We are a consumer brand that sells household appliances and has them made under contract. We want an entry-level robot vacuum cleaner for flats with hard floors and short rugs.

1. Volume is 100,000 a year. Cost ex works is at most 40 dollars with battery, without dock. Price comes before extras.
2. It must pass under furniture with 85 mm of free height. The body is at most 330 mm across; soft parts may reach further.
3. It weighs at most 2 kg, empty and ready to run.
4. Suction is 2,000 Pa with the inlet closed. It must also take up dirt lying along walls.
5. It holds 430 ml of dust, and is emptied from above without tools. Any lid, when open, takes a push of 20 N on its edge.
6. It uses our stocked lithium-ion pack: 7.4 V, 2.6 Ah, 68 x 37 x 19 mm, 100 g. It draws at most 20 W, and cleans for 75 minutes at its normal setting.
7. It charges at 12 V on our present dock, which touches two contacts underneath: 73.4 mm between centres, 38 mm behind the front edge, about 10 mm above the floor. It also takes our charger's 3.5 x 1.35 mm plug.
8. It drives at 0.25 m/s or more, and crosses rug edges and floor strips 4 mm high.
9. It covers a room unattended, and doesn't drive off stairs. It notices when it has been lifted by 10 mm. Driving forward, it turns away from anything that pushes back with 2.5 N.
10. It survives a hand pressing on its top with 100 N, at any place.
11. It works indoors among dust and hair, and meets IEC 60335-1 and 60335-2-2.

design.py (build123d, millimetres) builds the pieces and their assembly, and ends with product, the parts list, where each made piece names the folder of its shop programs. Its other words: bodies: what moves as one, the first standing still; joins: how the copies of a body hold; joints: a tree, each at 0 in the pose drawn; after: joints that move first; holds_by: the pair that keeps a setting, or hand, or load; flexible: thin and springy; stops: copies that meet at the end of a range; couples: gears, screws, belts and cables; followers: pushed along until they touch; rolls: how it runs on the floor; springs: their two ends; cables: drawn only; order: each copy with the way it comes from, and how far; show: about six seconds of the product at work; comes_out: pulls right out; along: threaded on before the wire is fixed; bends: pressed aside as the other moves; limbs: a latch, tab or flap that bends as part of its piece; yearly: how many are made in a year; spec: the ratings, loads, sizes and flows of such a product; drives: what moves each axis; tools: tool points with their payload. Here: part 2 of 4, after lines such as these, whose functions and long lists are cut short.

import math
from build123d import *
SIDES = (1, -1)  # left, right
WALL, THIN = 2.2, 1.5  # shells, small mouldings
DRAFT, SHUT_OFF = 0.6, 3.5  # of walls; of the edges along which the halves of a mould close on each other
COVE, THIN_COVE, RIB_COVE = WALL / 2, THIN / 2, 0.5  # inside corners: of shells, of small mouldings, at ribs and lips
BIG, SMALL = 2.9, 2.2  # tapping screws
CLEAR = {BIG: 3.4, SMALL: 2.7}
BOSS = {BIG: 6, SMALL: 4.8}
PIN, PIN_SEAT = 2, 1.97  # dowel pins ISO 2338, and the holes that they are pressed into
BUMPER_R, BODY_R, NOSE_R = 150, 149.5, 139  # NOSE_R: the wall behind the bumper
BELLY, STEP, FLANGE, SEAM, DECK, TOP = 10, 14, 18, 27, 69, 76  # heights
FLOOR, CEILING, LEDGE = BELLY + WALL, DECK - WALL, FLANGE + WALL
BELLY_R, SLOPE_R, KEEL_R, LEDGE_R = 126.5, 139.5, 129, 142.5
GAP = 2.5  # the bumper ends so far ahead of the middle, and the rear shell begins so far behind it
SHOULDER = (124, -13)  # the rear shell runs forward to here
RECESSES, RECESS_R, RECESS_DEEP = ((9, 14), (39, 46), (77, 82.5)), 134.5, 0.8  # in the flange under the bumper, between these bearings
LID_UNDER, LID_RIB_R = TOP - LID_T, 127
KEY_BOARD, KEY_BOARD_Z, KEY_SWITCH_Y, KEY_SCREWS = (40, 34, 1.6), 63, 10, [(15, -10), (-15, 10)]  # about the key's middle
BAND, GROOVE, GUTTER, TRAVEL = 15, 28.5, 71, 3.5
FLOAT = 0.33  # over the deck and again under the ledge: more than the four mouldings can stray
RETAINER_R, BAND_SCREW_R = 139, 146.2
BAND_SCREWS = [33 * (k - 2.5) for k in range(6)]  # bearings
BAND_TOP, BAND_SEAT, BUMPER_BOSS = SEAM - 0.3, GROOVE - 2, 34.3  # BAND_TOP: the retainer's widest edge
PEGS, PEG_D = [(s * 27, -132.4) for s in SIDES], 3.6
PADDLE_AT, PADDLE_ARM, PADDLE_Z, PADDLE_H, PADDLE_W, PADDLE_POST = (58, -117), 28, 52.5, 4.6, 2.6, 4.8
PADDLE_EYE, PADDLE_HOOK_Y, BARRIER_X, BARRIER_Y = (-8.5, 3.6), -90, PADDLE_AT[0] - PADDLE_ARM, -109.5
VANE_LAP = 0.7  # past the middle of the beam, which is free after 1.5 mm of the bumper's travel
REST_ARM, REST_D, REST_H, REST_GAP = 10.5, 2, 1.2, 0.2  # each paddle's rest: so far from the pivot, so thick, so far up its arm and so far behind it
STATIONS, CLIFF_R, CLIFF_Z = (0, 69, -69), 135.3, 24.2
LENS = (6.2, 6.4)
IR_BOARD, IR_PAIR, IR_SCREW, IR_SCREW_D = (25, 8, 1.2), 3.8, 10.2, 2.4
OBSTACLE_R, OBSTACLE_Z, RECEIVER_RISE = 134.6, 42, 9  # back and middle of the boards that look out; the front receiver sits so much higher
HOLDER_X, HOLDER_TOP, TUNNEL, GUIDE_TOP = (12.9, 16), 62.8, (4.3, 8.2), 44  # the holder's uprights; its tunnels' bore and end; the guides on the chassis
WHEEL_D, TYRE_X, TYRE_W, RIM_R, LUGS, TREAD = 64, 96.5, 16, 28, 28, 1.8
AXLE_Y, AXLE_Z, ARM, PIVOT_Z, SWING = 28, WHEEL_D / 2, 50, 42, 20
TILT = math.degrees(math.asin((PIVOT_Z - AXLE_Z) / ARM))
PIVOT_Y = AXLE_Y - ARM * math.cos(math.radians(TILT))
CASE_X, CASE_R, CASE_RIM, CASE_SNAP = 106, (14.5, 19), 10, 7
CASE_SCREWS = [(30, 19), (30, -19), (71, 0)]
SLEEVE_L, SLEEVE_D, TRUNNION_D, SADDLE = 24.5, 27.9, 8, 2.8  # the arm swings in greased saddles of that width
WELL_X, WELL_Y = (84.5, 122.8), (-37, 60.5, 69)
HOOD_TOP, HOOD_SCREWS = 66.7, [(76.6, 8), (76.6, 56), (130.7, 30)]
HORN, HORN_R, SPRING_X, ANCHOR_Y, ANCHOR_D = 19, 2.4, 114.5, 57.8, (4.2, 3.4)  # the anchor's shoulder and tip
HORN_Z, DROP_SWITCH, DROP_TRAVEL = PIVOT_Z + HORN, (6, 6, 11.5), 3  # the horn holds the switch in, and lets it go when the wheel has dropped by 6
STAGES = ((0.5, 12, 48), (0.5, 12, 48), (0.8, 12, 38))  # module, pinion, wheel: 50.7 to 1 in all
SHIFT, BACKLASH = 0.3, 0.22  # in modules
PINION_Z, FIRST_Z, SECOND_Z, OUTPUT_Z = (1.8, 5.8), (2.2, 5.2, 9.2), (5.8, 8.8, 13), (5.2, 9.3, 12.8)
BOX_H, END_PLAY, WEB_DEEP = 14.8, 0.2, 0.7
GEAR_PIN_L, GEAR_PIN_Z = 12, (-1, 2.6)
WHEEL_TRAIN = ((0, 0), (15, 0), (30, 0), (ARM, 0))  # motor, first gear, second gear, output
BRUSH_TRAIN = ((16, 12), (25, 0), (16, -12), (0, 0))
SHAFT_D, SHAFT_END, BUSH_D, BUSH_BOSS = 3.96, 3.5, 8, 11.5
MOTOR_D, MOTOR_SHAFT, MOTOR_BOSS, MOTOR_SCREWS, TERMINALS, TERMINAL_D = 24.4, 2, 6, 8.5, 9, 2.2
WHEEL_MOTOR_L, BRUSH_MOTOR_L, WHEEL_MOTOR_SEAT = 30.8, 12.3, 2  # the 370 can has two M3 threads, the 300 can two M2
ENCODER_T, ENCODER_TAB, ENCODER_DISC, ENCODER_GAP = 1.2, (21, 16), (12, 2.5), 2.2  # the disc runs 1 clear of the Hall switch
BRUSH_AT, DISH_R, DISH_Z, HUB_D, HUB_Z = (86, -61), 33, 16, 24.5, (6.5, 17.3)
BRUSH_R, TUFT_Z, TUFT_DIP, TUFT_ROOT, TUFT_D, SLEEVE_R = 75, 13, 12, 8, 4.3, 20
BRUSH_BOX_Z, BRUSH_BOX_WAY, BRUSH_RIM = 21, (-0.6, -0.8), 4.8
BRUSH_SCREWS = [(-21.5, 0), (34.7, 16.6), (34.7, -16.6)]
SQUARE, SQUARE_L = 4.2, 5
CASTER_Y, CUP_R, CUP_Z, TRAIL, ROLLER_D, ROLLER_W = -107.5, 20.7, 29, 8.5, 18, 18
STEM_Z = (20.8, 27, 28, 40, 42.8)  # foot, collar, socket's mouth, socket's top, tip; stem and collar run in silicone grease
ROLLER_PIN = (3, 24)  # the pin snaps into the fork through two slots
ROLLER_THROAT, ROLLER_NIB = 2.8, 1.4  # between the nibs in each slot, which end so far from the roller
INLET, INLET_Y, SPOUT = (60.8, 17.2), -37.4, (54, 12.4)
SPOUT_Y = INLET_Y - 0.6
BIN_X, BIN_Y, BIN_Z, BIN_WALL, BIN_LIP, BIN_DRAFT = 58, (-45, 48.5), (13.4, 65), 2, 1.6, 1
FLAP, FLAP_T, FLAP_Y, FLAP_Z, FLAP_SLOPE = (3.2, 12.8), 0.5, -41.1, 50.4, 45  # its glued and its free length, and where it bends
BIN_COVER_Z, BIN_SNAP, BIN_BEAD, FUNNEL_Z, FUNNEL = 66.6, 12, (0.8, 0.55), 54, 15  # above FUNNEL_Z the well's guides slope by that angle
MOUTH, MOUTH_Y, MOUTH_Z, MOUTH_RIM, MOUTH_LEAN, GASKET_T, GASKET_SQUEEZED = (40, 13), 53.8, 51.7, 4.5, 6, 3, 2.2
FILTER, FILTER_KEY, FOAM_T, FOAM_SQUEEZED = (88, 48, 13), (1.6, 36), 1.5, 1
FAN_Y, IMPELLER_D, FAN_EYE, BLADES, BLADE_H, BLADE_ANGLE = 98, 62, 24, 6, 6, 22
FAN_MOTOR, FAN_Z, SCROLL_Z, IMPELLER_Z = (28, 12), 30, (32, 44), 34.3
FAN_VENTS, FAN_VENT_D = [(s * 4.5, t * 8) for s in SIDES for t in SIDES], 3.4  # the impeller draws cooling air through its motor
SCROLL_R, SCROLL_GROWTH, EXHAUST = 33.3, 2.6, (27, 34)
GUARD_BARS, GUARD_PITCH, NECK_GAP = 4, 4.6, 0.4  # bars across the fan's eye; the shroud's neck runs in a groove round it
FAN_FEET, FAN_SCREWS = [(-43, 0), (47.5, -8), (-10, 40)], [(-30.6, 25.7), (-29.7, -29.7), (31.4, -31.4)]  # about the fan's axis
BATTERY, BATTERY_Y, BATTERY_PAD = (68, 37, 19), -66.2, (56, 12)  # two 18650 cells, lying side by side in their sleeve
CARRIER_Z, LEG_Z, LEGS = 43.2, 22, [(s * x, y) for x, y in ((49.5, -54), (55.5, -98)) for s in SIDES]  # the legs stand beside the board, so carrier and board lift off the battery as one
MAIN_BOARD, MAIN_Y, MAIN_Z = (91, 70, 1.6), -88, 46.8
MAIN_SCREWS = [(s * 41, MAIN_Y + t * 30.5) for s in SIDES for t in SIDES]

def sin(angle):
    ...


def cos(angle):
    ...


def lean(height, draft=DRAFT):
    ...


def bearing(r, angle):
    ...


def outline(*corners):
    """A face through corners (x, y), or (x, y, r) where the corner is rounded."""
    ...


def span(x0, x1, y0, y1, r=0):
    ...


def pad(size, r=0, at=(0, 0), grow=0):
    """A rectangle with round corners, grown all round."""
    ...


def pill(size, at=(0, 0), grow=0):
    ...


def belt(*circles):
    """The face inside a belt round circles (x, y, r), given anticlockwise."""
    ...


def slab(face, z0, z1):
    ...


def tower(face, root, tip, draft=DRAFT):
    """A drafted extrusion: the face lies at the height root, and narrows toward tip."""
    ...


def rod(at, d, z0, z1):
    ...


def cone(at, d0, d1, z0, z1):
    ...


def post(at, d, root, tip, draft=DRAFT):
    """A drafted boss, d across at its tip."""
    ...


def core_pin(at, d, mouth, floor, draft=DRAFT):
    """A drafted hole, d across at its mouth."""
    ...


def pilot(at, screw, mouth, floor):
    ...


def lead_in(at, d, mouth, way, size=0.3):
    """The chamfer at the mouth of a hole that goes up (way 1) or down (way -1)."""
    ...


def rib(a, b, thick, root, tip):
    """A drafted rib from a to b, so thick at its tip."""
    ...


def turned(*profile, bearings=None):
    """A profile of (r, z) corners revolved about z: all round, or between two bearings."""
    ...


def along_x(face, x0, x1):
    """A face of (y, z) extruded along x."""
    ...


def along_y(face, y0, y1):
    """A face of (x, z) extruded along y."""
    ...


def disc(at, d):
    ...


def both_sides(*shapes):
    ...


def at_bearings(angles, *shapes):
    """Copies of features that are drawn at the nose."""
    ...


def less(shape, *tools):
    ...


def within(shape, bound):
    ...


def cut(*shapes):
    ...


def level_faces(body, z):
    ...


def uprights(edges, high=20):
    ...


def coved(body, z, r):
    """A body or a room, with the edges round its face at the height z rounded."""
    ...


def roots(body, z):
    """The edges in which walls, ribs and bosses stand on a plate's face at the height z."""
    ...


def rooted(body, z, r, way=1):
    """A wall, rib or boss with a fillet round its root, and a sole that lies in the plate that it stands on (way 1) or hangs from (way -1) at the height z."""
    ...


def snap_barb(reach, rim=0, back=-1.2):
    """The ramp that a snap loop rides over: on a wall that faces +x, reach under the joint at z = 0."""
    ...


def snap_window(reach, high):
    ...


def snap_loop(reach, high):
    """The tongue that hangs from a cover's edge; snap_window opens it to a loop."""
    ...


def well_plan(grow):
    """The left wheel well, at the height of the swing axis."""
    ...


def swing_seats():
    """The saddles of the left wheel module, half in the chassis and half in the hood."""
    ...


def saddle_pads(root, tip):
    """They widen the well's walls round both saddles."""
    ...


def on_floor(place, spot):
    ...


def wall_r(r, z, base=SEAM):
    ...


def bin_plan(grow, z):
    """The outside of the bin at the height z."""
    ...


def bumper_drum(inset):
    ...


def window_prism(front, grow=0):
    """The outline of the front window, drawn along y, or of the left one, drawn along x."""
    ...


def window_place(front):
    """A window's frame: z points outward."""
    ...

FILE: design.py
def window(front):
    """A tinted pane, flush with the bumper, on a flange behind it."""
    with BuildPart() as pane:
        with Locations(window_place(front).inverse()):
            add(less(within(window_prism(front, -0.2), bumper_drum(0.05)), bumper_drum(WALL + 0.5)))
            add(less(within(window_prism(front, 1.4), bumper_drum(WALL + 0.03)), bumper_drum(WALL + 1.1)))
        cut(within(window_prism(front, -1.6), bumper_drum(WALL - 0.1)).moved(window_place(front).inverse()))
    return pane.part


def make_front_window():
    return window(True)


def make_left_window():
    return window(False)


def make_right_window():
    with BuildPart() as pane:
        add(window(False).mirror(Plane.YZ))
    return pane.part


def front_sector():
    """All that lies ahead of the retainer's slanted ends. The parting runs down them, and they lean 0.6 for it"""
    ends = (GAP - SHOULDER[1]) / (BODY_R - SHOULDER[0]) * 20
    plan = outline((-BUMPER_R - 20, -170), (BUMPER_R + 20, -170), (BUMPER_R + 20, ends - GAP), (BUMPER_R - 20, -ends - GAP), (20 - BUMPER_R, -ends - GAP), (-BUMPER_R - 20, ends - GAP))
    return tower(plan, BAND_TOP, BAND - 1, SHUT_OFF).fuse(tower(plan, BAND_TOP, GROOVE + 1))


def make_retainer():
    flange, bosses = BAND + WALL, [bearing(BAND_SCREW_R, a) for a in BAND_SCREWS]
    with BuildPart() as retainer:
        with BuildSketch(Plane.YZ):
            add(outline((RETAINER_R, BAND), (BUMPER_R - 0.3, BAND, 1), (BUMPER_R + 0.2, BAND_TOP), (BUMPER_R - 1, SEAM - 0.2), (BUMPER_R - 1.05, GROOVE),
                        (BUMPER_R - WALL - 0.1, GROOVE), (BUMPER_R - WALL - 0.4, flange, COVE), (RETAINER_R, flange)))
        revolve()
        add(front_sector(), mode=Mode.INTERSECT)
        cut(*at_bearings(STATIONS, slab(outline((-15, -RETAINER_R + 3), (-11, -LEDGE_R, 3), (11, -LEDGE_R, 3), (15, -RETAINER_R + 3)), BAND - 1, flange + 1)))  # the cliff sensors look through here
        add(at_bearings([s * sum(RECESSES[1]) / 2 for s in SIDES], slab(outline((-9, -RETAINER_R - 0.5), (-3, 2 - RETAINER_R, 6), (3, 2 - RETAINER_R, 6), (9, -RETAINER_R - 0.5)), BAND, flange)))  # tabs
        add([post(at, 6.6, flange - 1, GROOVE).cut(turned((BUMPER_R - 1.2, BAND), (160, BAND), (160, TOP), (BUMPER_R - 1.2, TOP))) for at in bosses])
        add([slab(belt((x, y, 1.95), (x, y - 7, 4)), BAND, flange) for x, y in PEGS] + [post(at, PEG_D, flange, LEDGE + 0.8) for at in PEGS])  # pegs that guide it and limit its travel
        add([slab(disc(bearing(RETAINER_R + 2, s * a), 3.4), flange - 1, FLANGE - FLOAT) for a in (24, 57) for s in SIDES])  # pads under the ledge
        cut(*(post(at, 4.5, BAND - 1, BAND_SEAT) for at in bosses), *(rod(at, CLEAR[SMALL], BAND, GROOVE + 1) for at in bosses))
    return retainer.part


def make_paddle():
    """Pushes the bumper out; its vane leaves the light barrier at a hit. It is turned over for the right side."""
    half = PADDLE_H / 2
    nose = wall_r(BUMPER_R - WALL, PADDLE_Z + half, GROOVE) - math.hypot(PADDLE_AT[0] + PADDLE_ARM, PADDLE_AT[1]) - 0.02
    with BuildPart() as paddle:
        for tip in (half, -half):
            add([core_pin((0, 0), PADDLE_POST + 3.6, 0, tip), core_pin((PADDLE_ARM, 0), 2 * nose, 0, tip), tower(span(-PADDLE_ARM - 0.7, PADDLE_ARM, -PADDLE_W / 2, PADDLE_W / 2), 0, tip),
                 tower(span(-PADDLE_ARM - 0.7, -PADDLE_ARM + 0.7, 0, BARRIER_Y - PADDLE_AT[1] + VANE_LAP), 0, tip + math.copysign(0.8, tip))])
        add(slab(belt((*PADDLE_EYE, 2), (PADDLE_EYE[0], 0, 1.2)), -0.8, 0.8))
        cut(rod((0, 0), PADDLE_POST + 0.3, -half, half), rod(PADDLE_EYE, 1.8, -half, half), *(core_pin((PADDLE_ARM, 0), 2 * nose - 2.8, tip, 0) for tip in (half, -half)))
    return paddle.part


def make_cliff_lens():
    """Lamp and phototransistor have one each."""
    with BuildPart() as lens:
        add([tower(pad(LENS, 1), LEDGE, FLANGE - 1.3, 1), tower(pad((LENS[0], LENS[1] + 1.4), 1), LEDGE, CLIFF_Z - 0.2, 1)])
        cut(tower(pad((4.1, 4.2), 1), CLIFF_Z, FLANGE - 0.2, 1))
    return lens.part


def make_sensor_holder():
    """Black tunnels for an obstacle sensor, and a seat for the receiver. Origin: the back of the board; z points outward."""
    (inner, edge), (bore, tip), back = HOLDER_X, TUNNEL, IR_BOARD[2]
    foot, top, bar, face = LEDGE - OBSTACLE_Z, HOLDER_TOP - OBSTACLE_Z, IR_BOARD[1] / 2 + 0.5, back + THIN
    half = [(inner, -bar, 1), (inner, foot), (edge, foot, 1), (edge, top, 1), (inner, top), (inner, bar, 1), (3.8, bar, 1), (3.8, RECEIVER_RISE + 3.5)]
    tunnels, screws = ([(s * x, 0) for s in SIDES] for x in (IR_PAIR, IR_SCREW))
    with BuildPart() as holder:
        with BuildSketch(Plane.XY.offset(back)):
            add(outline(*half, *((-c[0], *c[1:]) for c in half[::-1])))
        extrude(amount=THIN)
        add([post(at, bore + 2.1, face, tip) for at in tunnels] + [post(at, 4.4, face, tip - 1) for at in screws] + [rib(*screws, 1.4, face, tip - 1)])
        add(tower(span(-3.7, 3.7, RECEIVER_RISE - 4.6, RECEIVER_RISE + 3.4), face, tip - 2.7))
        cut(slab(span(-2.6, 2.6, RECEIVER_RISE - 3.5, top), tip - 4.25, tip))
        cut(*(core_pin(at, bore, tip, back) for at in tunnels), *(pilot(at, SMALL, back, tip - 1) for at in screws))
    return holder.part


# ---------------------------------------------------------------- gear train


def teeth(module, count, shift):
    """The outline of a spur gear of 20 degrees, with a tooth on +x."""
    pitch = module * count / 2
    base, root, tip = pitch * cos(20), pitch - module * (1.25 - shift), pitch + module * (1 + shift)

    def involute(r):
        angle = math.acos(min(base / r, 1))
        return math.tan(angle) - angle

    def flank(r, tooth, side):
        half = (math.pi / 2 + 2 * shift * math.tan(math.radians(20)) - BACKLASH / 2) / count + involute(pitch) - involute(r)
        angle = 2 * math.pi * tooth / count + side * half
        return r * math.cos(angle), r * math.sin(angle)

    foot, edges = base if base - root > 0.15 else root, []
    middle = foot + 0.4 * (tip - foot)
    for k in range(count):
        edges += [Edge.make_three_point_arc(*(flank(r, k, side) for r in (foot, middle, tip)[::-side])) for side in (-1, 1)]
        edges += [Edge.make_line(flank(tip, k, -1), flank(tip, k, 1)), Edge.make_line(flank(root, k, 1), flank(root, k + 1, -1))]
        edges += [Edge.make_line(flank(root, k, side), flank(foot, k, side)) for side in (-1, 1) if foot > root]
    return Face(Wire.combine(edges)[0])


def pinion(stage, z0, z1):
    return slab(teeth(STAGES[stage][0], STAGES[stage][1], SHIFT), z0, z1)


def gear_wheel(stage, z0, z1, hub):
    """Teeth on a rim, with a web in the middle."""
    module, _, count = STAGES[stage]
    rim = module * count / 2 - 4.2 * module
    return less(slab(teeth(module, count, -SHIFT), z0, z1), *(turned((hub, a), (rim, a), (rim, b), (hub, b)) for a, b in ((z0 - 1, z0 + WEB_DEEP), (z1 - WEB_DEEP, z1 + 1))))


def make_motor_pinion():
    with BuildPart() as gear:
        add(pinion(0, *PINION_Z))
        cut(rod((0, 0), MOTOR_SHAFT - 0.06, 0, BOX_H), lead_in((0, 0), MOTOR_SHAFT - 0.06, PINION_Z[0], 1))
    return gear.part


def compound_gear(stage, heights, hub):
    with BuildPart() as gear:
        add([gear_wheel(stage, *heights[:2], hub), pinion(stage + 1, *heights[1:])])
        cut(rod((0, 0), PIN + 0.15, 0, BOX_H), lead_in((0, 0), PIN + 0.15, heights[0], 1))
    return gear.part


def make_first_gear():
    return compound_gear(0, FIRST_Z, 3.9)


def make_second_gear():
    return compound_gear(1, SECOND_Z, 6.1)


def make_output_gear():
    """Its hub ends flush with the rim and runs on a boss of the case, so the gate in its web lies 1.2 from the case's wall."""
    hub0, z0, z1 = OUTPUT_Z
    with BuildPart() as gear:
        add([gear_wheel(2, z0, z1, 3), post((0, 0), 7, z0 + 1, hub0), rod((0, 0), 7, z1 - 1, z1)])
        cut(rod((0, 0), SHAFT_END - 0.06, 0, BOX_H), lead_in((0, 0), SHAFT_END - 0.06, hub0, 1), lead_in((0, 0), SHAFT_END - 0.06, z1, -1))
    return gear.part


def train_places(spots):
    """Pinion, first, second and output gear, each turned into mesh with the one before."""
    turns = [0]
    for (_, small, large), a, b in zip(STAGES, spots, spots[1:]):
        way = math.degrees(math.atan2(b[1] - a[1], b[0] - a[0]))
        turns.append((way + 180 + (180 - small * (turns[-1] - way)) / large) % (360 / large))
    return [Location((*spot, 0), turn) for spot, turn in zip(spots, turns)]


def motor_place(spots):
    """The motor, its screws square to the first stage."""
    (x0, y0), (x1, y1) = spots[:2]
    return Location((x0, y0, 0), math.degrees(math.atan2(y1 - y0, x1 - x0)) + 90)


def motor_screws(place):
    return [on_floor(place, (s * MOTOR_SCREWS, 0)) for s in SIDES]


def motor_seat(place, thread):
    return [rod(on_floor(place, (0, 0)), MOTOR_BOSS + 0.15, -1, THIN + 1), *(rod(at, thread + 0.4, -1, THIN + 1) for at in motor_screws(place))]


def motor_side(spots, thread):
    """In the half that carries the motor: its seat, and the bosses that the gear pins are pressed into."""
    first, second = spots[1:3]
    add([post(first, 4.4, 1, FIRST_Z[0] - END_PLAY), post(first, 4.4, 0.5, GEAR_PIN_Z[0] - 1.2), post(second, 4.3, 1, SECOND_Z[0] - END_PLAY)])
    cut(*motor_seat(motor_place(spots), thread), rod(first, PIN_SEAT, GEAR_PIN_Z[0], FIRST_Z[0]), rod(second, PIN_SEAT, GEAR_PIN_Z[1], SECOND_Z[0]))
    cut(lead_in(first, PIN_SEAT, FIRST_Z[0] - END_PLAY, -1), lead_in(second, PIN_SEAT, SECOND_Z[0] - END_PLAY, -1))


def far_side(spots):
    """In the other half: the blind seats that shut the gear pins in, and the output gear's thrust boss."""
    first, second, output = spots[1:]
    add([post(first, 4.4, BOX_H - 1, FIRST_Z[2] + END_PLAY, 1), post(second, 4.4, BOX_H - 1, BOX_H + 1.2), post(output, 7, BOX_H - 1, OUTPUT_Z[2] + END_PLAY)])
    cut(rod(first, PIN + 0.1, FIRST_Z[2], GEAR_PIN_Z[0] + GEAR_PIN_L + 0.4), rod(second, PIN + 0.1, SECOND_Z[2], GEAR_PIN_Z[1] + GEAR_PIN_L + 0.3))
    cut(lead_in(first, PIN + 0.1, FIRST_Z[2] + END_PLAY, 1), lead_in(second, PIN + 0.1, BOX_H - THIN, 1))


def box_half(plan, rim, face):
    """One half of a gearcase, from its rim to its outer face."""
    floor = face + math.copysign(THIN, rim - face)
    add(tower(plan(0), rim, face, 1))
    cut(coved(tower(plan(-THIN), rim, floor, 1), floor, THIN_COVE))


# ---------------------------------------------------------------- wheel modules

CASE_CLIPS = [Location((ARM, s * CASE_R[1], CASE_RIM), s * 90) for s in SIDES]
WHEEL_Z = TYRE_X - CASE_X  # the tyre's middle, in the module's frame
HUB_FACE = WHEEL_Z - TYRE_W / 2 - 1
AXLE_HEAD = (HUB_FACE + 1.2, HUB_FACE + 2.4, 6)  # from, to, diameter
BUSH_Z, HUB_BORE = (-4, 4), 3.9


def module(side):
    """The frame of a wheel module: on the swing axis in the motor's face, x toward the axle, z outboard."""
    return Plane((side * CASE_X, PIVOT_Y, PIVOT_Z), x_dir=(0, cos(TILT), -sin(TILT)), z_dir=(side, 0, 0)).location


def case_plan(grow):
    return belt((0, 0, CASE_R[0] + grow), (ARM, 0, CASE_R[1] + grow))


def make_wheel_gearcase():
    """The same for both sides, so horn, clip and bosses stand twice."""
    axle, horns = (ARM, 0), [(-HORN * sin(TILT), s * HORN * cos(TILT)) for s in SIDES]
    with BuildPart() as case:
        add([core_pin(at, 5.2, CASE_RIM, 0, 1) for at in CASE_SCREWS])
        add([slab(belt((x, y, HORN_R), (x * 0.65, y * 0.65, 3)), CASE_RIM - 3, CASE_RIM) for x, y in horns])  # the spring hooks in here
        box_half(case_plan, CASE_RIM, 0)
        add([snap_barb(CASE_SNAP).moved(place) for place in CASE_CLIPS])
        add([post((0, 0), SLEEVE_D, 0.5, -SLEEVE_L, 0.8), post(axle, BUSH_BOSS, 0.5, BUSH_Z[0]), post(axle, BUSH_BOSS, 0.5, OUTPUT_Z[0] - END_PLAY)])
        add([rib((0, s * 13.5), (0, s * 15.6), 1.2, CASE_RIM, WELL_X[0] - CASE_X + 0.3) for s in SIDES])  # end stops on the sleeve
        cut(post((0, 0), MOTOR_D + 0.3, -SLEEVE_L - 1, 0))
        add([rod(at, 6.4, THIN, WHEEL_MOTOR_SEAT) for at in motor_screws(motor_place(WHEEL_TRAIN))])
        motor_side(WHEEL_TRAIN, 3)
        cut(rod(axle, BUSH_D - 0.05, BUSH_Z[0] - 1, BUSH_Z[1]), lead_in(axle, BUSH_D - 0.05, BUSH_Z[0], 1), core_pin(axle, BUSH_D + 0.1, BUSH_Z[0], BUSH_Z[1], 1), rod(axle, SHAFT_D + 0.6, 0, CASE_RIM))
        cut(*(pilot(at, SMALL, CASE_RIM, THIN) for at in CASE_SCREWS), *(rod(at, 2, 0, BOX_H) for at in horns))
    return case.part


def make_wheel_cover():
    axle, thrust = (ARM, 0), WELL_X[1] - CASE_X - 0.3
    with BuildPart() as cover:
        add([slab(belt((x, y, 2.6), (x + (ARM - x) * 0.12, y * 0.85, 2.6)), CASE_RIM, CASE_RIM + WALL) for x, y in CASE_SCREWS])
        box_half(case_plan, CASE_RIM, BOX_H)
        add([snap_loop(CASE_SNAP, BOX_H - CASE_RIM - 1).moved(place) for place in CASE_CLIPS])
        cut(*(snap_window(CASE_SNAP, BOX_H - CASE_RIM - 1).moved(place) for place in CASE_CLIPS))
        add([post((0, 0), TRUNNION_D + 3.5, BOX_H - 1, thrust), post((0, 0), TRUNNION_D, thrust, thrust + SADDLE + 0.5), post(axle, 7, BOX_H - 1, BOX_H + 0.8)])
        far_side(WHEEL_TRAIN)
        cut(core_pin((0, 0), TRUNNION_D - 2.6, BOX_H - 2, thrust + SADDLE - 0.7), rod(axle, SHAFT_END + 0.15, CASE_RIM, BOX_H + 1), lead_in(axle, SHAFT_END + 0.15, OUTPUT_Z[2] + END_PLAY, 1))
        cut(*(rod(at, CLEAR[SMALL], 0, BOX_H) for at in CASE_SCREWS), *(post(at, 4.5, BOX_H + 1, CASE_RIM + WALL) for at in CASE_SCREWS))
    return cover.part


AXLE_PROFILE = [(0, AXLE_HEAD[0]), (AXLE_HEAD[2] / 2 - 0.3, AXLE_HEAD[0]), (AXLE_HEAD[2] / 2, AXLE_HEAD[0] + 0.3), (AXLE_HEAD[2] / 2, AXLE_HEAD[1]), (SHAFT_D / 2, AXLE_HEAD[1]),
                (SHAFT_D / 2, OUTPUT_Z[0] - 0.5), (SHAFT_END / 2, OUTPUT_Z[0] + 0.2), (SHAFT_END / 2, BOX_H + 0.2), (SHAFT_END / 2 - 0.3, BOX_H + 0.5), (0, BOX_H + 0.5)]


def headed(profile):
    with BuildPart() as pin:
        with BuildSketch(Plane.XZ):
            Polygon(*profile, align=None)
        revolve()
    return pin.part


def make_axle():
    """Knurled under the wheel and under the output gear."""
    return headed(AXLE_PROFILE)


def make_wheel_hub():
    web, end, nave = HUB_FACE + WALL, WHEEL_Z + TYRE_W / 2, BUSH_Z[0] - END_PLAY
    taper = lean(TYRE_W / 2, 1)
    with BuildPart() as hub:
        with BuildSketch(Plane.XZ):
            add(outline((AXLE_HEAD[2] / 2 + 0.25, HUB_FACE), (RIM_R + 1, HUB_FACE, 0.5), (RIM_R + 1, HUB_FACE + 1), (RIM_R + taper, HUB_FACE + 1), (RIM_R - taper, end), (RIM_R - 1.6, end),
                        (RIM_R - 1.9, web, COVE), (4.7, web, COVE), (4.2, nave), (HUB_BORE / 2, nave), (HUB_BORE / 2, AXLE_HEAD[1] + 0.3), (HUB_BORE / 2 + 0.3, AXLE_HEAD[1]), (AXLE_HEAD[2] / 2 + 0.2, AXLE_HEAD[1])))
        revolve()
        with PolarLocations(0, 8):
            add(rib((3.5, 0), (RIM_R - 1, 0), 1.1, web - 0.5, nave - 2))
        fillet([edge for edge in hub.edges(Select.NEW) if edge.center().Z < nave - 3 and edge.geom_type != GeomType.CIRCLE], RIB_COVE)
    return hub.part


def make_tyre():
    """Moulded over the hub."""
    half, r, taper = TYRE_W / 2, WHEEL_D / 2, lean(TYRE_W / 2, 1)
    with BuildPart() as tyre:
        with BuildSketch(Plane.XZ):
            add(outline((RIM_R + taper, -half), (r - 0.4, -half, 0.8), (r, -1.3), (r, 1.3), (r - 0.4, half, 0.8), (RIM_R - taper, half)))
        revolve()
        with PolarLocations(0, LUGS, 180 / LUGS):
            add([tower(span(r - TREAD - 0.4, r + 2, -2.7, 2.7), s * (half + 0.5), s * 1.3, 3.5) for s in SIDES], mode=Mode.SUBTRACT)
    return tyre.part


def drop_switch_seat():
    """The cut-out in the left hood's front wall."""
    return along_y(pad(DROP_SWITCH, 0, (SPRING_X, HORN_Z), 0.1), WELL_Y[0] - 30, WELL_Y[0] + 0.6)

def make_left_hood():
    """Shuts the wheel well, and holds the module in its saddles."""
    u, v = CASE_SCREWS[0]
    stop_y, boss_z = PIVOT_Y + u * cos(TILT) + v * sin(TILT), PIVOT_Z - u * sin(TILT) + v * cos(TILT)
    stop = rib((CASE_X + 0.5, stop_y), (CASE_X + 5, stop_y), 1.6, HOOD_TOP - 1, boss_z + 2).fuse(rib((CASE_X + 4.2, stop_y - 5), (CASE_X + 4.2, stop_y + 5), 1.4, HOOD_TOP - 1, boss_z + 1.6))
    with BuildPart() as hood:
        add([slab(belt((x, y, 3.6), (x + math.copysign(7, CASE_X - x), y, 4.2)), PIVOT_Z, PIVOT_Z + WALL) for x, y in HOOD_SCREWS])
        add([coved(tower(well_plan(THIN), PIVOT_Z, HOOD_TOP), HOOD_TOP, THIN_COVE + THIN), *saddle_pads(PIVOT_Z, PIVOT_Z + SLEEVE_D / 2 + 3)])
        cut(coved(tower(well_plan(0), PIVOT_Z, HOOD_TOP - THIN), HOOD_TOP - THIN, THIN_COVE), *swing_seats(), drop_switch_seat())
        add(less(stop, along_x(disc((stop_y, boss_z), 5.06), CASE_X - 1, WELL_X[1])))  # the suspension's upper stop cradles a boss of the gearcase, and bears a tread on the robot
        cut(*(rod(at, CLEAR[BIG], PIVOT_Z - 1, PIVOT_Z + 3) for at in HOOD_SCREWS))
        cut(rod((SPRING_X, ANCHOR_Y), ANCHOR_D[1] + 0.2, HOOD_TOP - THIN, HOOD_TOP), lead_in((SPRING_X, ANCHOR_Y), ANCHOR_D[1] + 0.2, HOOD_TOP - THIN - 0.2, 1, 0.5))
    return hood.part


def make_right_hood():
    with BuildPart() as hood:
        add(make_left_hood().mirror(Plane.YZ))
    return hood.part


# Free lengths are over the hooks. Hooked at 79.5, with 0.8 N of initial tension, it pulls 3.6 N (3.1 with the wheel out); the arm stays on its stop up to 0.12 N m, where the tyre slips
WHEEL_SPRING = {"wire": 0.5, "outer": 5.6, "active_coils": 64, "free_length": 42, "fitted_length": round(ANCHOR_Y - ANCHOR_D[0] / 2 - PIVOT_Y - HORN_R - 0.25, 1), "ends": "hooks"}
# Hooked at 23.7, with 0.4 N of initial tension, it pulls 2.8 N; both together let the bumper trip at 1.8 N
PADDLE_SPRING = {"wire": 0.35, "outer": 3.6, "active_coils": 20, "free_length": 13, "fitted_length": round(PADDLE_HOOK_Y - 1.3 - PADDLE_AT[1] - PADDLE_EYE[1] - 2.05, 1), "ends": "hooks"}


def coil(spring):
    with BuildPart() as tube:
        with BuildSketch():
            Circle(spring["outer"] / 2)
            Circle(spring["outer"] / 2 - spring["wire"], mode=Mode.SUBTRACT)
        extrude(amount=spring["fitted_length"])
    return tube.part


def make_wheel_spring():
    return coil(WHEEL_SPRING)


def make_paddle_spring():
    return coil(PADDLE_SPRING)


# ---------------------------------------------------------------- side brushes

SQUARE_Z = BRUSH_BOX_Z + BOX_H - HUB_Z[1]  # where the shaft's square begins, in the drive's frame
BRUSH_BUSH_Z = SQUARE_Z - END_PLAY
BRUSH_SHAFT_PROFILE = [(0, 2), (SHAFT_END / 2 - 0.3, 2), (SHAFT_END / 2, 2.3), (SHAFT_END / 2, OUTPUT_Z[2] + 0.1), (SHAFT_D / 2, OUTPUT_Z[2] + 0.8), (SHAFT_D / 2, SQUARE_Z),
                       (2.8, SQUARE_Z), (2.8, SQUARE_Z + SQUARE_L - 0.4), (2.4, SQUARE_Z + SQUARE_L), (0, SQUARE_Z + SQUARE_L)]


def brush_plan(grow):
    motor, first, second, output = BRUSH_TRAIN
    return belt((*output, 18.3 + grow), (*second, 14.8 + grow), (*first, 14.8 + grow), (*motor, 14.8 + grow))


def brush_ears(z0, z1):
    return [slab(belt((x, y, 2.9), (x + (12 - x) * 0.12, y * 0.85, 3.4)), z0, z1) for x, y in BRUSH_SCREWS]


def make_brush_motor_plate():
    """The upper half of a brush drive."""
    with BuildPart() as plate:
        add(brush_ears(BRUSH_RIM - WALL, BRUSH_RIM))
        box_half(brush_plan, BRUSH_RIM, 0)
        add(post((0, 0), 6.4, 1, OUTPUT_Z[0] - END_PLAY))
        motor_side(BRUSH_TRAIN, 2)
        cut(rod((0, 0), SHAFT_END + 0.15, THIN, BOX_H), lead_in((0, 0), SHAFT_END + 0.15, OUTPUT_Z[0] - END_PLAY, -1), *(rod(at, CLEAR[SMALL], 0, BOX_H) for at in BRUSH_SCREWS))
    return plate.part


def make_brush_gearcase():
    """The lower half; its boss centres the drive in the chassis."""
    with BuildPart() as case:
        add(brush_ears(BRUSH_RIM, BRUSH_RIM + WALL))
        box_half(brush_plan, BRUSH_RIM, BOX_H)
        add(post((0, 0), BUSH_BOSS, BOX_H - 1, BRUSH_BUSH_Z))
        far_side(BRUSH_TRAIN)
        cut(rod((0, 0), BUSH_D - 0.05, BRUSH_BUSH_Z - 4, BRUSH_BUSH_Z + 1), lead_in((0, 0), BUSH_D - 0.05, BRUSH_BUSH_Z, -1), core_pin((0, 0), BUSH_D + 0.02, BRUSH_BUSH_Z, BRUSH_BUSH_Z - 4, 1))
        cut(rod((0, 0), SHAFT_D + 0.6, BRUSH_RIM, BOX_H), *(rod(at, CLEAR[SMALL], 0, BOX_H) for at in BRUSH_SCREWS))
    return case.part


HUB_THREAD = (2, 5, 1.6, 6.2)  # M2, tapped depth, drill, drilled depth


def make_brush_shaft():
    """Knurled under the output gear."""
    end, (d, tapped, drill, deep) = SQUARE_Z + SQUARE_L, HUB_THREAD
    with BuildPart() as shaft:
        add(headed(BRUSH_SHAFT_PROFILE))
        add(slab(pad((SQUARE, SQUARE)), 0, end), mode=Mode.INTERSECT)
        cut(rod((0, 0), d, end - tapped, end), rod((0, 0), drill, end - deep, end), cone((0, 0), drill, 0, end - deep, end - deep - 0.48))
    return shaft.part


TUFT_PLACES = [Rot(0, 0, 120 * k) * Pos(0, 0, TUFT_Z) * Rot(0, 90 + TUFT_DIP, 0) for k in range(3)]  # z runs along the tuft


def make_brush_hub():
    tip, top = HUB_Z
    r, waist = HUB_D / 2, TUFT_Z - lean(HUB_D / 2, TUFT_DIP)
    with BuildPart() as hub:
        with BuildSketch(Plane.XZ):
            with BuildLine():
                Polyline((r, waist), (r, waist + 1.5), (r - 0.2, top), (0, top), (0, tip), (4, tip))
                ThreePointArc((4, tip), (9.3, tip + 1.5), (r, waist))
            make_face()
        revolve()
        add([rod((0, 0), TUFT_D + 2.1, TUFT_ROOT + 1, SLEEVE_R).moved(place) for place in TUFT_PLACES])
        with PolarLocations(0, 3, 60):
            add(tower(outline((5, -1.5, 1), (9.2, -5.6, 1), (10.9, 0, 6), (9.2, 5.6, 1), (5, 1.5, 1)), top, tip + 3.8, 2), mode=Mode.SUBTRACT)
        cut(*(rod((0, 0), TUFT_D, TUFT_ROOT, SLEEVE_R + 1).moved(place) for place in TUFT_PLACES))
        cut(post((0, 0), 6.2, tip - 1, top - SQUARE_L - WALL, 2), rod((0, 0), 2.4, tip, top), tower(pad((SQUARE, SQUARE), grow=0.13), top, top - SQUARE_L))
    return hub.part


def make_tuft():
    """Nylon bristles that fan out flat."""
    start, pitch, length = SLEEVE_R + 1.5, 0.6, BRUSH_R / cos(TUFT_DIP)
    with BuildPart() as tuft:
        add(rod((0, 0), TUFT_D, TUFT_ROOT, start))
        bristles = []
        for row in range(-3, 4):
            for k in range(7 - abs(row)):
                x, y = row * pitch * sin(60), (k - (6 - abs(row)) / 2) * pitch
                reach = length - 0.5 * ((3 * k + row) % 4) - 0.3 * y * y
                floor = (TUFT_Z - reach * sin(TUFT_DIP)) / cos(TUFT_DIP) - 0.24
                root, tip = Vector(x, y, start - 0.5), Vector(floor + 0.55 * (row - 3) * pitch * sin(60), 4 * y, reach)
                bristles.append(Solid.extrude(pad((0.44, 0.5)).moved(Pos(root)), tip - root))
        add(bristles)
    return tuft.part


# ---------------------------------------------------------------- caster

CARRIER_TOP, ROLLER_Z = 21, ROLLER_D / 2
RING_Z, RING_GROOVE, RING_CORD = STEM_Z[3] + 0.1, (3.2, 1), 0.7  # the ring squeezes through the socket, so the caster pulls out by hand
STEM_PROFILE = [(0, STEM_Z[0]), (SHAFT_D / 2 - 0.3, STEM_Z[0]), (SHAFT_D / 2, STEM_Z[0] + 0.3), (SHAFT_D / 2, STEM_Z[1]), (3.25, STEM_Z[1]), (3.25, STEM_Z[2]), (SHAFT_D / 2, STEM_Z[2]),
                (SHAFT_D / 2, STEM_Z[4] - 0.3), (SHAFT_D / 2 - 0.3, STEM_Z[4]), (0, STEM_Z[4])]


def caster_cone(inset):
    with BuildPart() as body:
        with BuildSketch(Plane.XY.offset(CARRIER_TOP - 3)):
            Circle(CUP_R - 1.3 - inset)
        with BuildSketch(Plane.XY.offset(ROLLER_Z - 3.2 + inset * 1.3)):
            with Locations((0, -TRAIL)):
                Ellipse(13.6 - inset * 0.6, 6.5 - inset * 0.3)
        loft()
        add(rod((0, 0), 2 * (CUP_R - 1.3 - inset), CARRIER_TOP - 3, CARRIER_TOP + inset))
    return body.part


def roller_pocket(grow=0):
    half, roof = ROLLER_W / 2 + 0.45 + grow, ROLLER_D + 1 + grow * 1.4
    return coved(tower(span(-half, half, -CUP_R - 5, -TRAIL + ROLLER_D / 2 + 1 + grow, 1.5 + grow), 0, roof), roof, THIN_COVE + grow)


def pin_slot(width):
    """The way of the roller's pin into its seat, with a lead-in."""
    half = [(width / 2, ROLLER_Z), (width / 2, ROLLER_Z - 1.2), (ROLLER_PIN[0] / 2 + 0.8, ROLLER_Z - 4)]
    return outline(*((y - TRAIL, z) for y, z in half), *((-y - TRAIL, z) for y, z in half[::-1]))


def make_caster_carrier():
    with BuildPart() as carrier:
        add(caster_cone(0))
        add([less(along_x(outline((0, 7.6), (18.9, 16.9), (18.9, 19), (0, 12)), x - 0.6, x + 0.6), caster_cone(0.8)) for x in (-4, 4)])  # skids
        cut(less(caster_cone(1.8), roller_pocket(1.5), tower(span(-30, 30, -30, -TRAIL + 3), 0, ROLLER_Z + 2.4), post((0, 0), 8.4, 0, STEM_Z[1])))
        add(post((0, 0), 8.4, CARRIER_TOP - 1, STEM_Z[1]))
        cut(roller_pocket(), rod((0, 0), SHAFT_D - 0.06, STEM_Z[0] - 0.3, STEM_Z[1]), lead_in((0, 0), SHAFT_D - 0.06, STEM_Z[1], -1))
        half = ROLLER_PIN[1] / 2 + 0.2
        cut(along_x(disc((-TRAIL, ROLLER_Z), ROLLER_PIN[0]), -half, half), along_x(pin_slot(ROLLER_THROAT), -half, half))
        cut(*both_sides(along_x(pin_slot(ROLLER_PIN[0]), ROLLER_W / 2 + ROLLER_NIB, half)))
    return carrier.part


def make_caster_roller():
    half, r, bore = ROLLER_W / 2, ROLLER_D / 2, ROLLER_PIN[0] / 2
    with BuildPart() as roller:
        with BuildSketch(Plane.XZ):
            with BuildLine():
                ThreePointArc((r - 1.3, -half), (r, 0), (r - 1.3, half))
                Polyline((r - 1.3, half), (bore + 0.17, half), (bore + 0.08, 2.5), (bore + 0.08, -2.5), (bore + 0.17, -half), (r - 1.3, -half))
            make_face()
        revolve()
        cut(*(turned((bore + 1.7, s * half), (6.2, s * half), (6, s * 0.9), (bore + 1.9, s * 0.9)) for s in SIDES))
    return roller.part


def make_caster_stem():
    """Knurled in the carrier; grooved for an O-ring 3 x 0.7."""
    with BuildPart() as stem:
        add(headed(STEM_PROFILE))
        cut(less(rod((0, 0), 6, RING_Z, RING_Z + RING_GROOVE[1]), rod((0, 0), RING_GROOVE[0], 0, TOP)))
    return stem.part


# ---------------------------------------------------------------- bin and fan

BIN_FLOOR = BIN_Z[0] + BIN_WALL
BIN_CLIPS = [Location((s * (BIN_X + BIN_LIP + lean(BIN_Z[1] - BIN_Z[0], BIN_DRAFT)), sum(BIN_Y) / 2, BIN_COVER_Z), 90 - s * 90) for s in SIDES]
FILTER_Y = BIN_Y[1] - BIN_WALL - FOAM_SQUEEZED
FILTER_PLACE = Pos(0, FILTER_Y, BIN_FLOOR + 0.05) * Rot(90 - BIN_DRAFT, 0, 0) * Pos(0, FILTER[1] / 2, 0)  # z runs against the air
GRIP, FINGER_WELL = (56, 9), (36, 15, 8)
FAN = Pos(0, FAN_Y)
MOUTH_PLACE = Pos(0, MOUTH_Y, MOUTH_Z) * Rot(90 - MOUTH_LEAN, 0, 0)  # the gasket's seat leans back, so the bin meets it only on its last 8 mm
FLAP_PLACE = Pos(0, FLAP_Y, FLAP_Z) * Rot(-FLAP_SLOPE, 0, 0)  # the nozzle's top slopes away from the front wall
OUTLET_PLACE = Pos(0, BIN_Y[1] - BIN_WALL, MOUTH_Z) * Rot(-90, 0, 0)


def bin_outlet():
    return tower(pad(MOUTH, 2, grow=1.85), 8, 0, 1).moved(OUTLET_PLACE)


def make_bin():
    """430 ml. Dirt rises through the spout, and the flap turns it back into the bin. Narrow beads press both gaskets, so cover and bin move with a light hand."""
    bottom, rim = BIN_Z
    front, back, side, top = FILTER_Y - FILTER[2] - 0.05, FILTER_Y - THIN - 0.5, FILTER[0] / 2 + 0.2, BIN_FLOOR + 24
    wide, behind, groove = SPOUT[0] / 2 + 0.7, SPOUT_Y + SPOUT[1] / 2 + 1.2, side + FILTER_KEY[0] + 0.2
    above_seat = slab(pad((80, 80)), 0, 40).moved(FLAP_PLACE)
    with BuildPart() as tub:
        add([tower(bin_plan(0, rim), rim, bottom + 1.2, BIN_DRAFT), tower(bin_plan(0, bottom + 1.2), bottom + 1.2, bottom, 45), slab(bin_plan(BIN_LIP, rim), rim - BIN_WALL, rim)])
        fillet(roots(tub.part, rim - BIN_WALL), BIN_WALL / 2)
        add([snap_barb(BIN_SNAP, rim - BIN_COVER_Z, -2.4).moved(place) for place in BIN_CLIPS])
        add(less(slab(bin_plan(0.2, rim), rim, rim + BIN_BEAD[1]), slab(bin_plan(0.2 - BIN_BEAD[0], rim), rim, TOP)))
        add(less(tower(pad(MOUTH, 2, grow=2.95), 2, 8, 1).moved(OUTLET_PLACE), slab(pad((80, 80)), -10, GASKET_SQUEEZED).moved(MOUTH_PLACE)))  # the outlet's collar
        cut(tower(bin_plan(-BIN_WALL, rim), rim, BIN_FLOOR, BIN_DRAFT), bin_outlet())
        add(tower(pad(SPOUT, 4, (0, SPOUT_Y)), bottom + 1.2, BELLY - 0.4, 1))
        add(less(tower(outline((-wide, BIN_Y[0] + 0.2), (wide, BIN_Y[0] + 0.2), (wide, behind, 4), (-wide, behind, 4)), BIN_FLOOR - 0.5, rim), above_seat))
        fillet([*level_faces(tub.part, BIN_FLOOR).edges(), *uprights(tub.edges(Select.NEW))], BIN_WALL / 2)
        cut(along_x(pill((BIN_WALL / 2 + 0.2, 3), (BIN_Y[1] - BIN_WALL * 1.25 - 0.1, BIN_FLOOR + 0.9)), -groove, groove))  # behind the filter the fillet is sunk, clear of the gasket
        cut(less(tower(pad(SPOUT, 4, (0, SPOUT_Y), -1.2), BELLY - 1, rim), above_seat, slab(span(-40, 40, -20, 0), -THIN, 1).moved(FLAP_PLACE)))
        guide = outline((side, front), (side - 4, front), (side - 4, front - 2), (side + 1.6, front - 2), (side + 1.6, back - 1.6, THIN_COVE), (groove + 1.6, back - 1.6),
                        (groove + 1.6, BIN_Y[1] - 0.5), (groove, BIN_Y[1] - 0.5), (groove, back), (side, back))  # its groove takes the filter's key, which fits one way only
        add(both_sides(less(tower(guide, BIN_FLOOR - 0.5, top), along_x(outline((front, top - 4), (front, top + 1), (front - 1.3, top + 1)), 0, side))))
        seams = [(edge, abs(edge.center().X), edge.center().Y) for edge in tub.edges(Select.NEW).filter_by_position(Axis.Z, bottom, top - 1)]
        fillet([edge for edge, x, y in seams if x > (side if y < back - 1 else groove) + 1 or y < front - 1.5], RIB_COVE)  # on the guides' outsides only, clear of the filter
    return tub.part


def make_bin_cover():
    rim, top, middle = BIN_Z[1], BIN_COVER_Z + BIN_WALL, sum(BIN_Y) / 2
    wells, floor, grip = [(0, middle + s * (GRIP[1] + FINGER_WELL[1] + 2) / 2) for s in SIDES], top - FINGER_WELL[2], LID_UNDER - 0.3
    with BuildPart() as cover:
        add(slab(bin_plan(BIN_LIP, rim), BIN_COVER_Z, top))
        add(less(tower(bin_plan(-BIN_WALL - 0.25, rim), BIN_COVER_Z, BIN_COVER_Z - 2.8, 4), tower(bin_plan(-BIN_WALL - 1.45, rim), BIN_COVER_Z - 3, BIN_COVER_Z, 1)))
        fillet(roots(cover.part, BIN_COVER_Z), RIB_COVE)
        add([rooted(coved(tower(pad(FINGER_WELL, 4, at, THIN), BIN_COVER_Z, floor - THIN, 3), floor - THIN, THIN_COVE + THIN), BIN_COVER_Z, THIN_COVE, -1) for at in wells])
        add(rooted(coved(tower(pill(GRIP, (0, middle)), top, grip, 3), grip, THIN_COVE + THIN), top, THIN_COVE))  # the lid holds the bin down by its grip
        cut(coved(tower(pill(GRIP, (0, middle), -THIN), BIN_COVER_Z - 1, grip - THIN, 3), grip - THIN, THIN_COVE))
        cut(*(coved(tower(pad(FINGER_WELL, 4, at), top + 1, floor, 3), floor, THIN_COVE) for at in wells))
        add([snap_loop(BIN_SNAP, BIN_WALL).moved(place) for place in BIN_CLIPS])
        cut(*(snap_window(BIN_SNAP, BIN_WALL).moved(place) for place in BIN_CLIPS))
        face, edge = FILTER_Y - FILTER[2] + lean(FILTER[1], BIN_DRAFT) - 0.05, BIN_FLOOR + FILTER[1]
        ramp = outline((face + 0.05, top), (face, edge - 0.6), (face - 3, edge - 6.5), (face - 6, edge - 6.5), (face - 6, top))
        wedge = within(rib((34, face - 4.4), (34, face + 1), 1.2, BIN_COVER_Z + 0.5, edge - 7), along_x(ramp, 0, BIN_X))
        add(both_sides(wedge, wedge.mirror(Plane.XZ.offset(-middle))))  # they draw the filter's top to the wall, whichever way round the cover is put on
    return cover.part


def make_cover_gasket():
    with BuildPart() as gasket:
        with BuildSketch():
            add(bin_plan(BIN_LIP - 0.1, BIN_Z[1]))
            add(bin_plan(0.05 - BIN_WALL, BIN_Z[1]), mode=Mode.SUBTRACT)
        extrude(amount=FOAM_T)
    return gasket.part


def make_filter_gasket():
    with BuildPart() as gasket:
        with BuildSketch():
            add(pad(FILTER, 3))
            add(pad(FILTER, 4, grow=-3), mode=Mode.SUBTRACT)
        extrude(amount=FOAM_T)
    return gasket.part


def make_fan_gasket():
    with BuildPart() as gasket:
        with BuildSketch():
            add(pad(MOUTH, 2, grow=MOUTH_RIM))
            add(pad(MOUTH, 2), mode=Mode.SUBTRACT)
        extrude(amount=GASKET_T)
    return gasket.part


def make_battery_pad():
    with BuildPart() as cushion:
        with BuildSketch():
            add(pad(BATTERY_PAD, 2))
        extrude(amount=FOAM_T)
    return cushion.part


def make_flap():
    """Rubber sheet, glued along the front wall: the air lifts it off the whole nozzle, and it keeps the dirt in when the fan stops."""
    with BuildPart() as flap:
        with BuildSketch():
            add(span(-SPOUT[0] / 2, SPOUT[0] / 2, -FLAP[0], FLAP[1], 1))
        extrude(amount=FLAP_T)
    return flap.part


def make_filter_frame():
    """A tray with a coarse screen in front, and a key on each side at the back."""
    with BuildPart() as frame:
        add([tower(pad(FILTER, 3), 0, FILTER[2]), tower(pad((FILTER[0] + 2 * FILTER_KEY[0], FILTER_KEY[1]), 1), 0, THIN)])
        cut(tower(pad(FILTER, 3, grow=-THIN), 0, FILTER[2] - 1.2))
        with BuildSketch(Plane.XY.offset(FILTER[2] - 2)):
            with GridLocations(10.3, 10.6, 8, 4):
                Rectangle(8.9, 9.2)
        extrude(amount=3, mode=Mode.SUBTRACT)
    return frame.part


def make_filter():
    """Pleated nonwoven, edged with card."""
    wide, high, z0, z1, pleats = FILTER[0] - 2 * THIN - 0.36, FILTER[1] - 2 * THIN - 0.36, 3.8, FILTER[2] - 1.2, 20
    zigzag = [(-wide / 2 + 2 + k * (wide - 4) / (2 * pleats), z1 - 1 if k % 2 else z0) for k in range(2 * pleats + 1)]
    with BuildPart() as pack:
        add(slab(pad((wide, high), 1.4), z0, z1))
        cut(slab(pad((wide - 4.4, high - 1.2)), 0, FILTER[2]))
        add(along_y(outline(*zigzag, *((x, z + 1) for x, z in zigzag[::-1])), 0.3 - high / 2, high / 2 - 0.3))
    return pack.part


def scroll_plan(grow, open_end=0):
    """A volute of four arcs that opens anticlockwise, and its outlet toward the grille."""
    g, r, (x, y) = SCROLL_GROWTH / 2, SCROLL_R + grow, EXHAUST
    centres = ((-g, g), (-g, -g), (g, -g), (g, g))
    start = math.degrees(math.acos((x - grow + g) / r))
    arcs = [[(cx + (r + 2 * g * k) * cos(a), cy + (r + 2 * g * k) * sin(a)) for a in (max(90 * k, start), 90 * k + 70, 90 * k + 90)] for k, (cx, cy) in enumerate(centres)]
    outlet = [arcs[3][2], (arcs[3][2][0], y + open_end), (x - grow, y + open_end), arcs[0][0]]
    return Face(Wire([*(Edge.make_three_point_arc(*arc) for arc in arcs), *(Edge.make_line(a, b) for a, b in zip(outlet, outlet[1:]))]))


def make_fan_scroll():
    bottom, rim = SCROLL_Z
    with BuildPart() as scroll:
        add(tower(scroll_plan(THIN + 0.15), bottom, rim))
        add([post(at, BOSS[SMALL], bottom, rim) for at in FAN_SCREWS] + [slab(belt((x, y, 3.6), (x * 0.8, y * 0.8, 5)), bottom, bottom + WALL) for x, y in FAN_FEET])
        add([rod((0, 0), FAN_MOTOR[0], FAN_Z, bottom), tower(outline((EXHAUST[0], 21), (EXHAUST[0], 28.5), (EXHAUST[0] - 7.5, 27.8)), bottom, rim)])  # the motor's seat, and the back of the tongue
        fillet(roots(scroll.part, bottom), THIN_COVE)
        cut(coved(tower(scroll_plan(0, 5), rim, bottom + THIN), bottom + THIN, THIN_COVE), coved(rod((0, 0), FAN_MOTOR[0] - 3, FAN_Z + THIN, rim), FAN_Z + THIN, THIN_COVE))
        cut(*(hole.moved(Pos(0, 0, FAN_Z)) for hole in motor_seat(Location(), 2)), *(rod(at, FAN_VENT_D, FAN_Z, bottom) for at in FAN_VENTS))
        cut(*(pilot(at, SMALL, rim, bottom + WALL) for at in FAN_SCREWS), *(rod(at, CLEAR[BIG], FAN_Z, bottom + 3) for at in FAN_FEET))
    return scroll.part


NECK_Z, NECK_R = SCROLL_Z[1] + 1, (FAN_EYE / 2 - 0.1, FAN_EYE / 2 + 1.1)  # the top of the shroud's neck


def duct(grow):
    """From the bin's outlet to the fan's eye."""
    y, low, high = MOUTH_Y - FAN_Y, MOUTH_Z - MOUTH[1] / 2, MOUTH_Z + MOUTH[1] / 2
    r, wide = FAN_EYE / 2 + 3 + grow, MOUTH[0] / 2 + grow
    floor = NECK_Z + 1.8 - 2 * grow
    plan = outline((-wide, y - 2), (wide, y - 2), (r - 1.5, r, r - 3), (1.5 - r, r, r - 3))
    side = outline((y - 3, low - grow), (-r, floor), (r + 2, floor + 0.4), (r + 2, high - 2 + grow), (y - 3, high + grow))
    body = within(tower(plan, SCROLL_Z[1], TOP, 1), along_x(side, -40, 40)).solid()
    return body.fillet(THIN_COVE + grow, [edge for edge in body.edges() if edge.bounding_box().size.Z < 3 and edge.center().Y > y and (edge.center().Z > MOUTH_Z or not grow)])


def make_fan_cover():
    rim, y = SCROLL_Z[1], MOUTH_Y - FAN_Y
    wide, low, high = MOUTH[0] / 2 + MOUTH_RIM, MOUTH_Z - MOUTH[1] / 2 - MOUTH_RIM, MOUTH_Z + MOUTH[1] / 2 + MOUTH_RIM
    with BuildPart() as cover:
        add([slab(face, rim, rim + THIN) for face in (scroll_plan(THIN), span(-wide, wide, y - 2, y + 15), *(belt((x, y, 2.8), (x * 0.9, y * 0.9, 3.5)) for x, y in FAN_SCREWS))])
        add(duct(THIN))
        fillet(cover.edges(Select.NEW).filter_by_position(Axis.Z, rim + THIN - 0.01, rim + THIN + 0.01).filter_by_position(Axis.Y, y, FAN_EYE), THIN_COVE)
        add([tower(span(-wide, wide, y - 2, y + back), rim, tip) for back, tip in ((0.9, low), (2.5, high))])  # the gasket's seat
        fillet(cover.edges(Select.NEW).filter_by_position(Axis.Y, y + 2.2, y + 2.6).filter_by_position(Axis.Z, rim + THIN - 0.01, high - 1), RIB_COVE)
        add(less(slab(scroll_plan(-0.1), rim - 0.9, rim), slab(scroll_plan(-1.3), 0, TOP), slab(span(-60, 60, 10, 60), 0, TOP)))  # centres it in the scroll
        cut(slab(pad((80, 80)), 0, 8).moved(FAN.inverse() * MOUTH_PLACE))
        inner, outer = NECK_R[0] - NECK_GAP, NECK_R[1] + NECK_GAP
        bars = [rib((x, -FAN_EYE), (x, FAN_EYE), 1.1, rim + 5, rim - 2) for k in range(GUARD_BARS) for x in [(k - (GUARD_BARS - 1) / 2) * GUARD_PITCH]]
        cut(duct(0), less(core_pin((0, 0), 2 * inner - 2.3, rim - 1, rim + 4, 1), *bars), turned((inner, rim - 1), (outer, rim - 1), (outer, NECK_Z + 0.6), (inner, NECK_Z + 0.6)))
        cut(*(rod(at, CLEAR[SMALL], rim - 1, rim + 3) for at in FAN_SCREWS))
    return cover.part


PLATE_T = 1.2
SHROUD_Z = IMPELLER_Z + PLATE_T + BLADE_H


def blade():
    """Curved back at a steady angle to the circumference."""
    r0, r1, half = FAN_EYE / 2, IMPELLER_D / 2 - 0.7, 0.65
    middle = [Vector(r, 0).rotate(Axis.Z, -math.degrees(math.log(r / r0)) / math.tan(math.radians(BLADE_ANGLE))) for r in (r0, math.sqrt(r0 * r1), r1)]
    centre = Edge.make_three_point_arc(*middle).arc_center
    outer, inner = ([p + (p - centre).normalized() * s * half for p in middle] for s in SIDES)
    face = Face(Wire([Edge.make_three_point_arc(*inner), Edge.make_line(inner[2], outer[2]), Edge.make_three_point_arc(*outer[::-1]), Edge.make_line(outer[0], inner[0])]))
    return tower(face, IMPELLER_Z + PLATE_T - 0.2, SHROUD_Z, 1)


def make_impeller():
    with BuildPart() as impeller:
        with BuildSketch(Plane.XZ):
            add(outline((MOTOR_SHAFT / 2 + 0.27, IMPELLER_Z), (IMPELLER_D / 2 + 2, IMPELLER_Z), (IMPELLER_D / 2 + 2, IMPELLER_Z + PLATE_T), (3.2, IMPELLER_Z + PLATE_T, 2), (2.4, SHROUD_Z - 1, 0.8),
                        (MOTOR_SHAFT / 2 - 0.03, SHROUD_Z - 1), (MOTOR_SHAFT / 2 - 0.03, IMPELLER_Z + 0.3)))
        revolve()
        with PolarLocations(0, BLADES):
            add(blade())
        fillet(impeller.edges(Select.NEW), PLATE_T / 2)
        add(rod((0, 0), IMPELLER_D, IMPELLER_Z, SHROUD_Z), mode=Mode.INTERSECT)
    return impeller.part


def make_impeller_shroud():
    """Welded on the blades; its spigot centres it on their inner ends."""
    r, (inner, outer) = FAN_EYE / 2, NECK_R
    with BuildPart() as shroud:
        with BuildSketch(Plane.XZ):
            add(outline((r - 1.7, SHROUD_Z - 0.6), (r - 0.5, SHROUD_Z - 0.6), (r - 0.5, SHROUD_Z), (IMPELLER_D / 2, SHROUD_Z), (IMPELLER_D / 2, SHROUD_Z + PLATE_T),
                        (outer + 0.05, SHROUD_Z + PLATE_T), (outer, NECK_Z), (inner, NECK_Z), (inner - 0.05, SHROUD_Z + 1.6), (r - 1.7, SHROUD_Z + 0.4)))
        revolve()
    return shroud.part


# ---------------------------------------------------------------- electrics

PADDLE_HOOK_X = PADDLE_AT[0] + PADDLE_EYE[0]
PADDLE_SEAT = PADDLE_Z + PADDLE_H + 0.25
PAD_Z, CARRIER_REAR = FLOOR + BATTERY[2] + FOAM_SQUEEZED, LEGS[0][1] + 5.2


def make_carrier():
    """Holds the battery down, and carries main board and bumper paddles."""
    top, wide, front = CARRIER_Z + THIN, MAIN_BOARD[0] / 2 + 2, MAIN_Y - MAIN_BOARD[1] / 2 + 1
    (x0, y0), (x1, y1) = LEGS[::2]
    half = [(x0 + 5.2, CARRIER_REAR, 4), (x0 + 5.2, y0 - 3), (wide, y0 - 10), (wide, PADDLE_HOOK_Y + 8), (x1 + 5.5, y1 + 3), (x1 + 5.5, y1 - 3),
            (PADDLE_AT[0] + 0.5, PADDLE_AT[1] + 8), (PADDLE_AT[0] + 4.5, PADDLE_AT[1] + 2), (PADDLE_AT[0] + 4.5, front, 4)]
    with BuildPart() as carrier:
        with BuildSketch(Plane.XY.offset(CARRIER_Z)):
            add(outline(*half, *((-c[0], *c[1:]) for c in half[::-1])))
            add(span(-20, 20, front + 8, BATTERY_Y - 16, 4), mode=Mode.SUBTRACT)
        extrude(amount=THIN)
        add([post(at, 9, CARRIER_Z + 0.5, LEG_Z, 1) for at in LEGS])
        add([post(at, BOSS[SMALL], CARRIER_Z + 0.5, tip) for at in MAIN_SCREWS for tip in (MAIN_Z, CARRIER_Z - 2.5)])
        add(rooted(tower(pad(BATTERY_PAD, 2, (0, BATTERY_Y), 1), CARRIER_Z + 0.5, PAD_Z, 1), CARRIER_Z, THIN_COVE, -1))  # presses the pad on the battery
        cut(coved(tower(pad(BATTERY_PAD, 2, (0, BATTERY_Y), 1 - THIN), top, PAD_Z + THIN, 1), PAD_Z + THIN, THIN_COVE))
        hook, knee = (PADDLE_HOOK_X, PADDLE_HOOK_Y), (PADDLE_HOOK_X, PADDLE_HOOK_Y - 18)
        rest = (PADDLE_AT[0] - REST_ARM, PADDLE_AT[1] + PADDLE_W / 2 + REST_GAP + REST_D / 2)  # holds the far paddle back when a hit from the side turns the bumper
        posts = [post(PADDLE_AT, 7.6, CARRIER_Z + 0.5, PADDLE_Z), post(hook, 4, CARRIER_Z + 0.5, PADDLE_Z), post(rest, REST_D, CARRIER_Z + 0.5, PADDLE_Z + REST_H)]
        ribs = [rib(knee, end, 1.3, CARRIER_Z + 0.5, PADDLE_Z - 1) for end in (hook, PADDLE_AT, rest)]  # take the pull of the paddle's spring
        add(both_sides(*posts, *ribs))
        fillet(carrier.edges(Select.NEW).filter_by_position(Axis.Z, top - 0.01, top + 0.01), RIB_COVE)
        add(both_sides(core_pin(PADDLE_AT, PADDLE_POST + 0.05, PADDLE_Z, PADDLE_SEAT), post(hook, 2.3, PADDLE_Z, PADDLE_Z + 9)))
        cut(*(post(at, 6.2, top + 1, LEG_Z + WALL, 1) for at in LEGS), *(rod(at, CLEAR[BIG], LEG_Z - 1, LEG_Z + 3) for at in LEGS))
        cut(*(pilot(at, SMALL, MAIN_Z, CARRIER_Z - 2.5) for at in MAIN_SCREWS))
        cut(*both_sides(pilot(PADDLE_AT, SMALL, PADDLE_SEAT, CARRIER_Z), core_pin(PADDLE_AT, 4.8, CARRIER_Z, PADDLE_Z - WALL), core_pin(hook, 1.8, CARRIER_Z, CARRIER_Z + 4)))
    return carrier.part


def board(shape, thick, holes):
    with BuildPart() as bare:
        with BuildSketch():
            add(shape)
            for at, d in holes:
                with Locations(at):
                    Circle(d / 2, mode=Mode.SUBTRACT)
        extrude(amount=thick)
    return bare.part


def make_main_board():
    return board(pad(MAIN_BOARD, 3), MAIN_BOARD[2], [((x, y - MAIN_Y), CLEAR[SMALL]) for x, y in MAIN_SCREWS])


def make_key_board():
    return board(pad(KEY_BOARD, 2), KEY_BOARD[2], [(at, CLEAR[SMALL]) for at in KEY_SCREWS])


def make_ir_board():
    return board(pad(IR_BOARD, 1), IR_BOARD[2], [((IR_SCREW, 0), IR_SCREW_D)])


def encoder_plan():
    return belt((0, 0, MOTOR_D / 2), (3 - ENCODER_TAB[0], ENCODER_TAB[1] / 2 - 3, 3), (3 - ENCODER_TAB[0], 3 - ENCODER_TAB[1] / 2, 3))
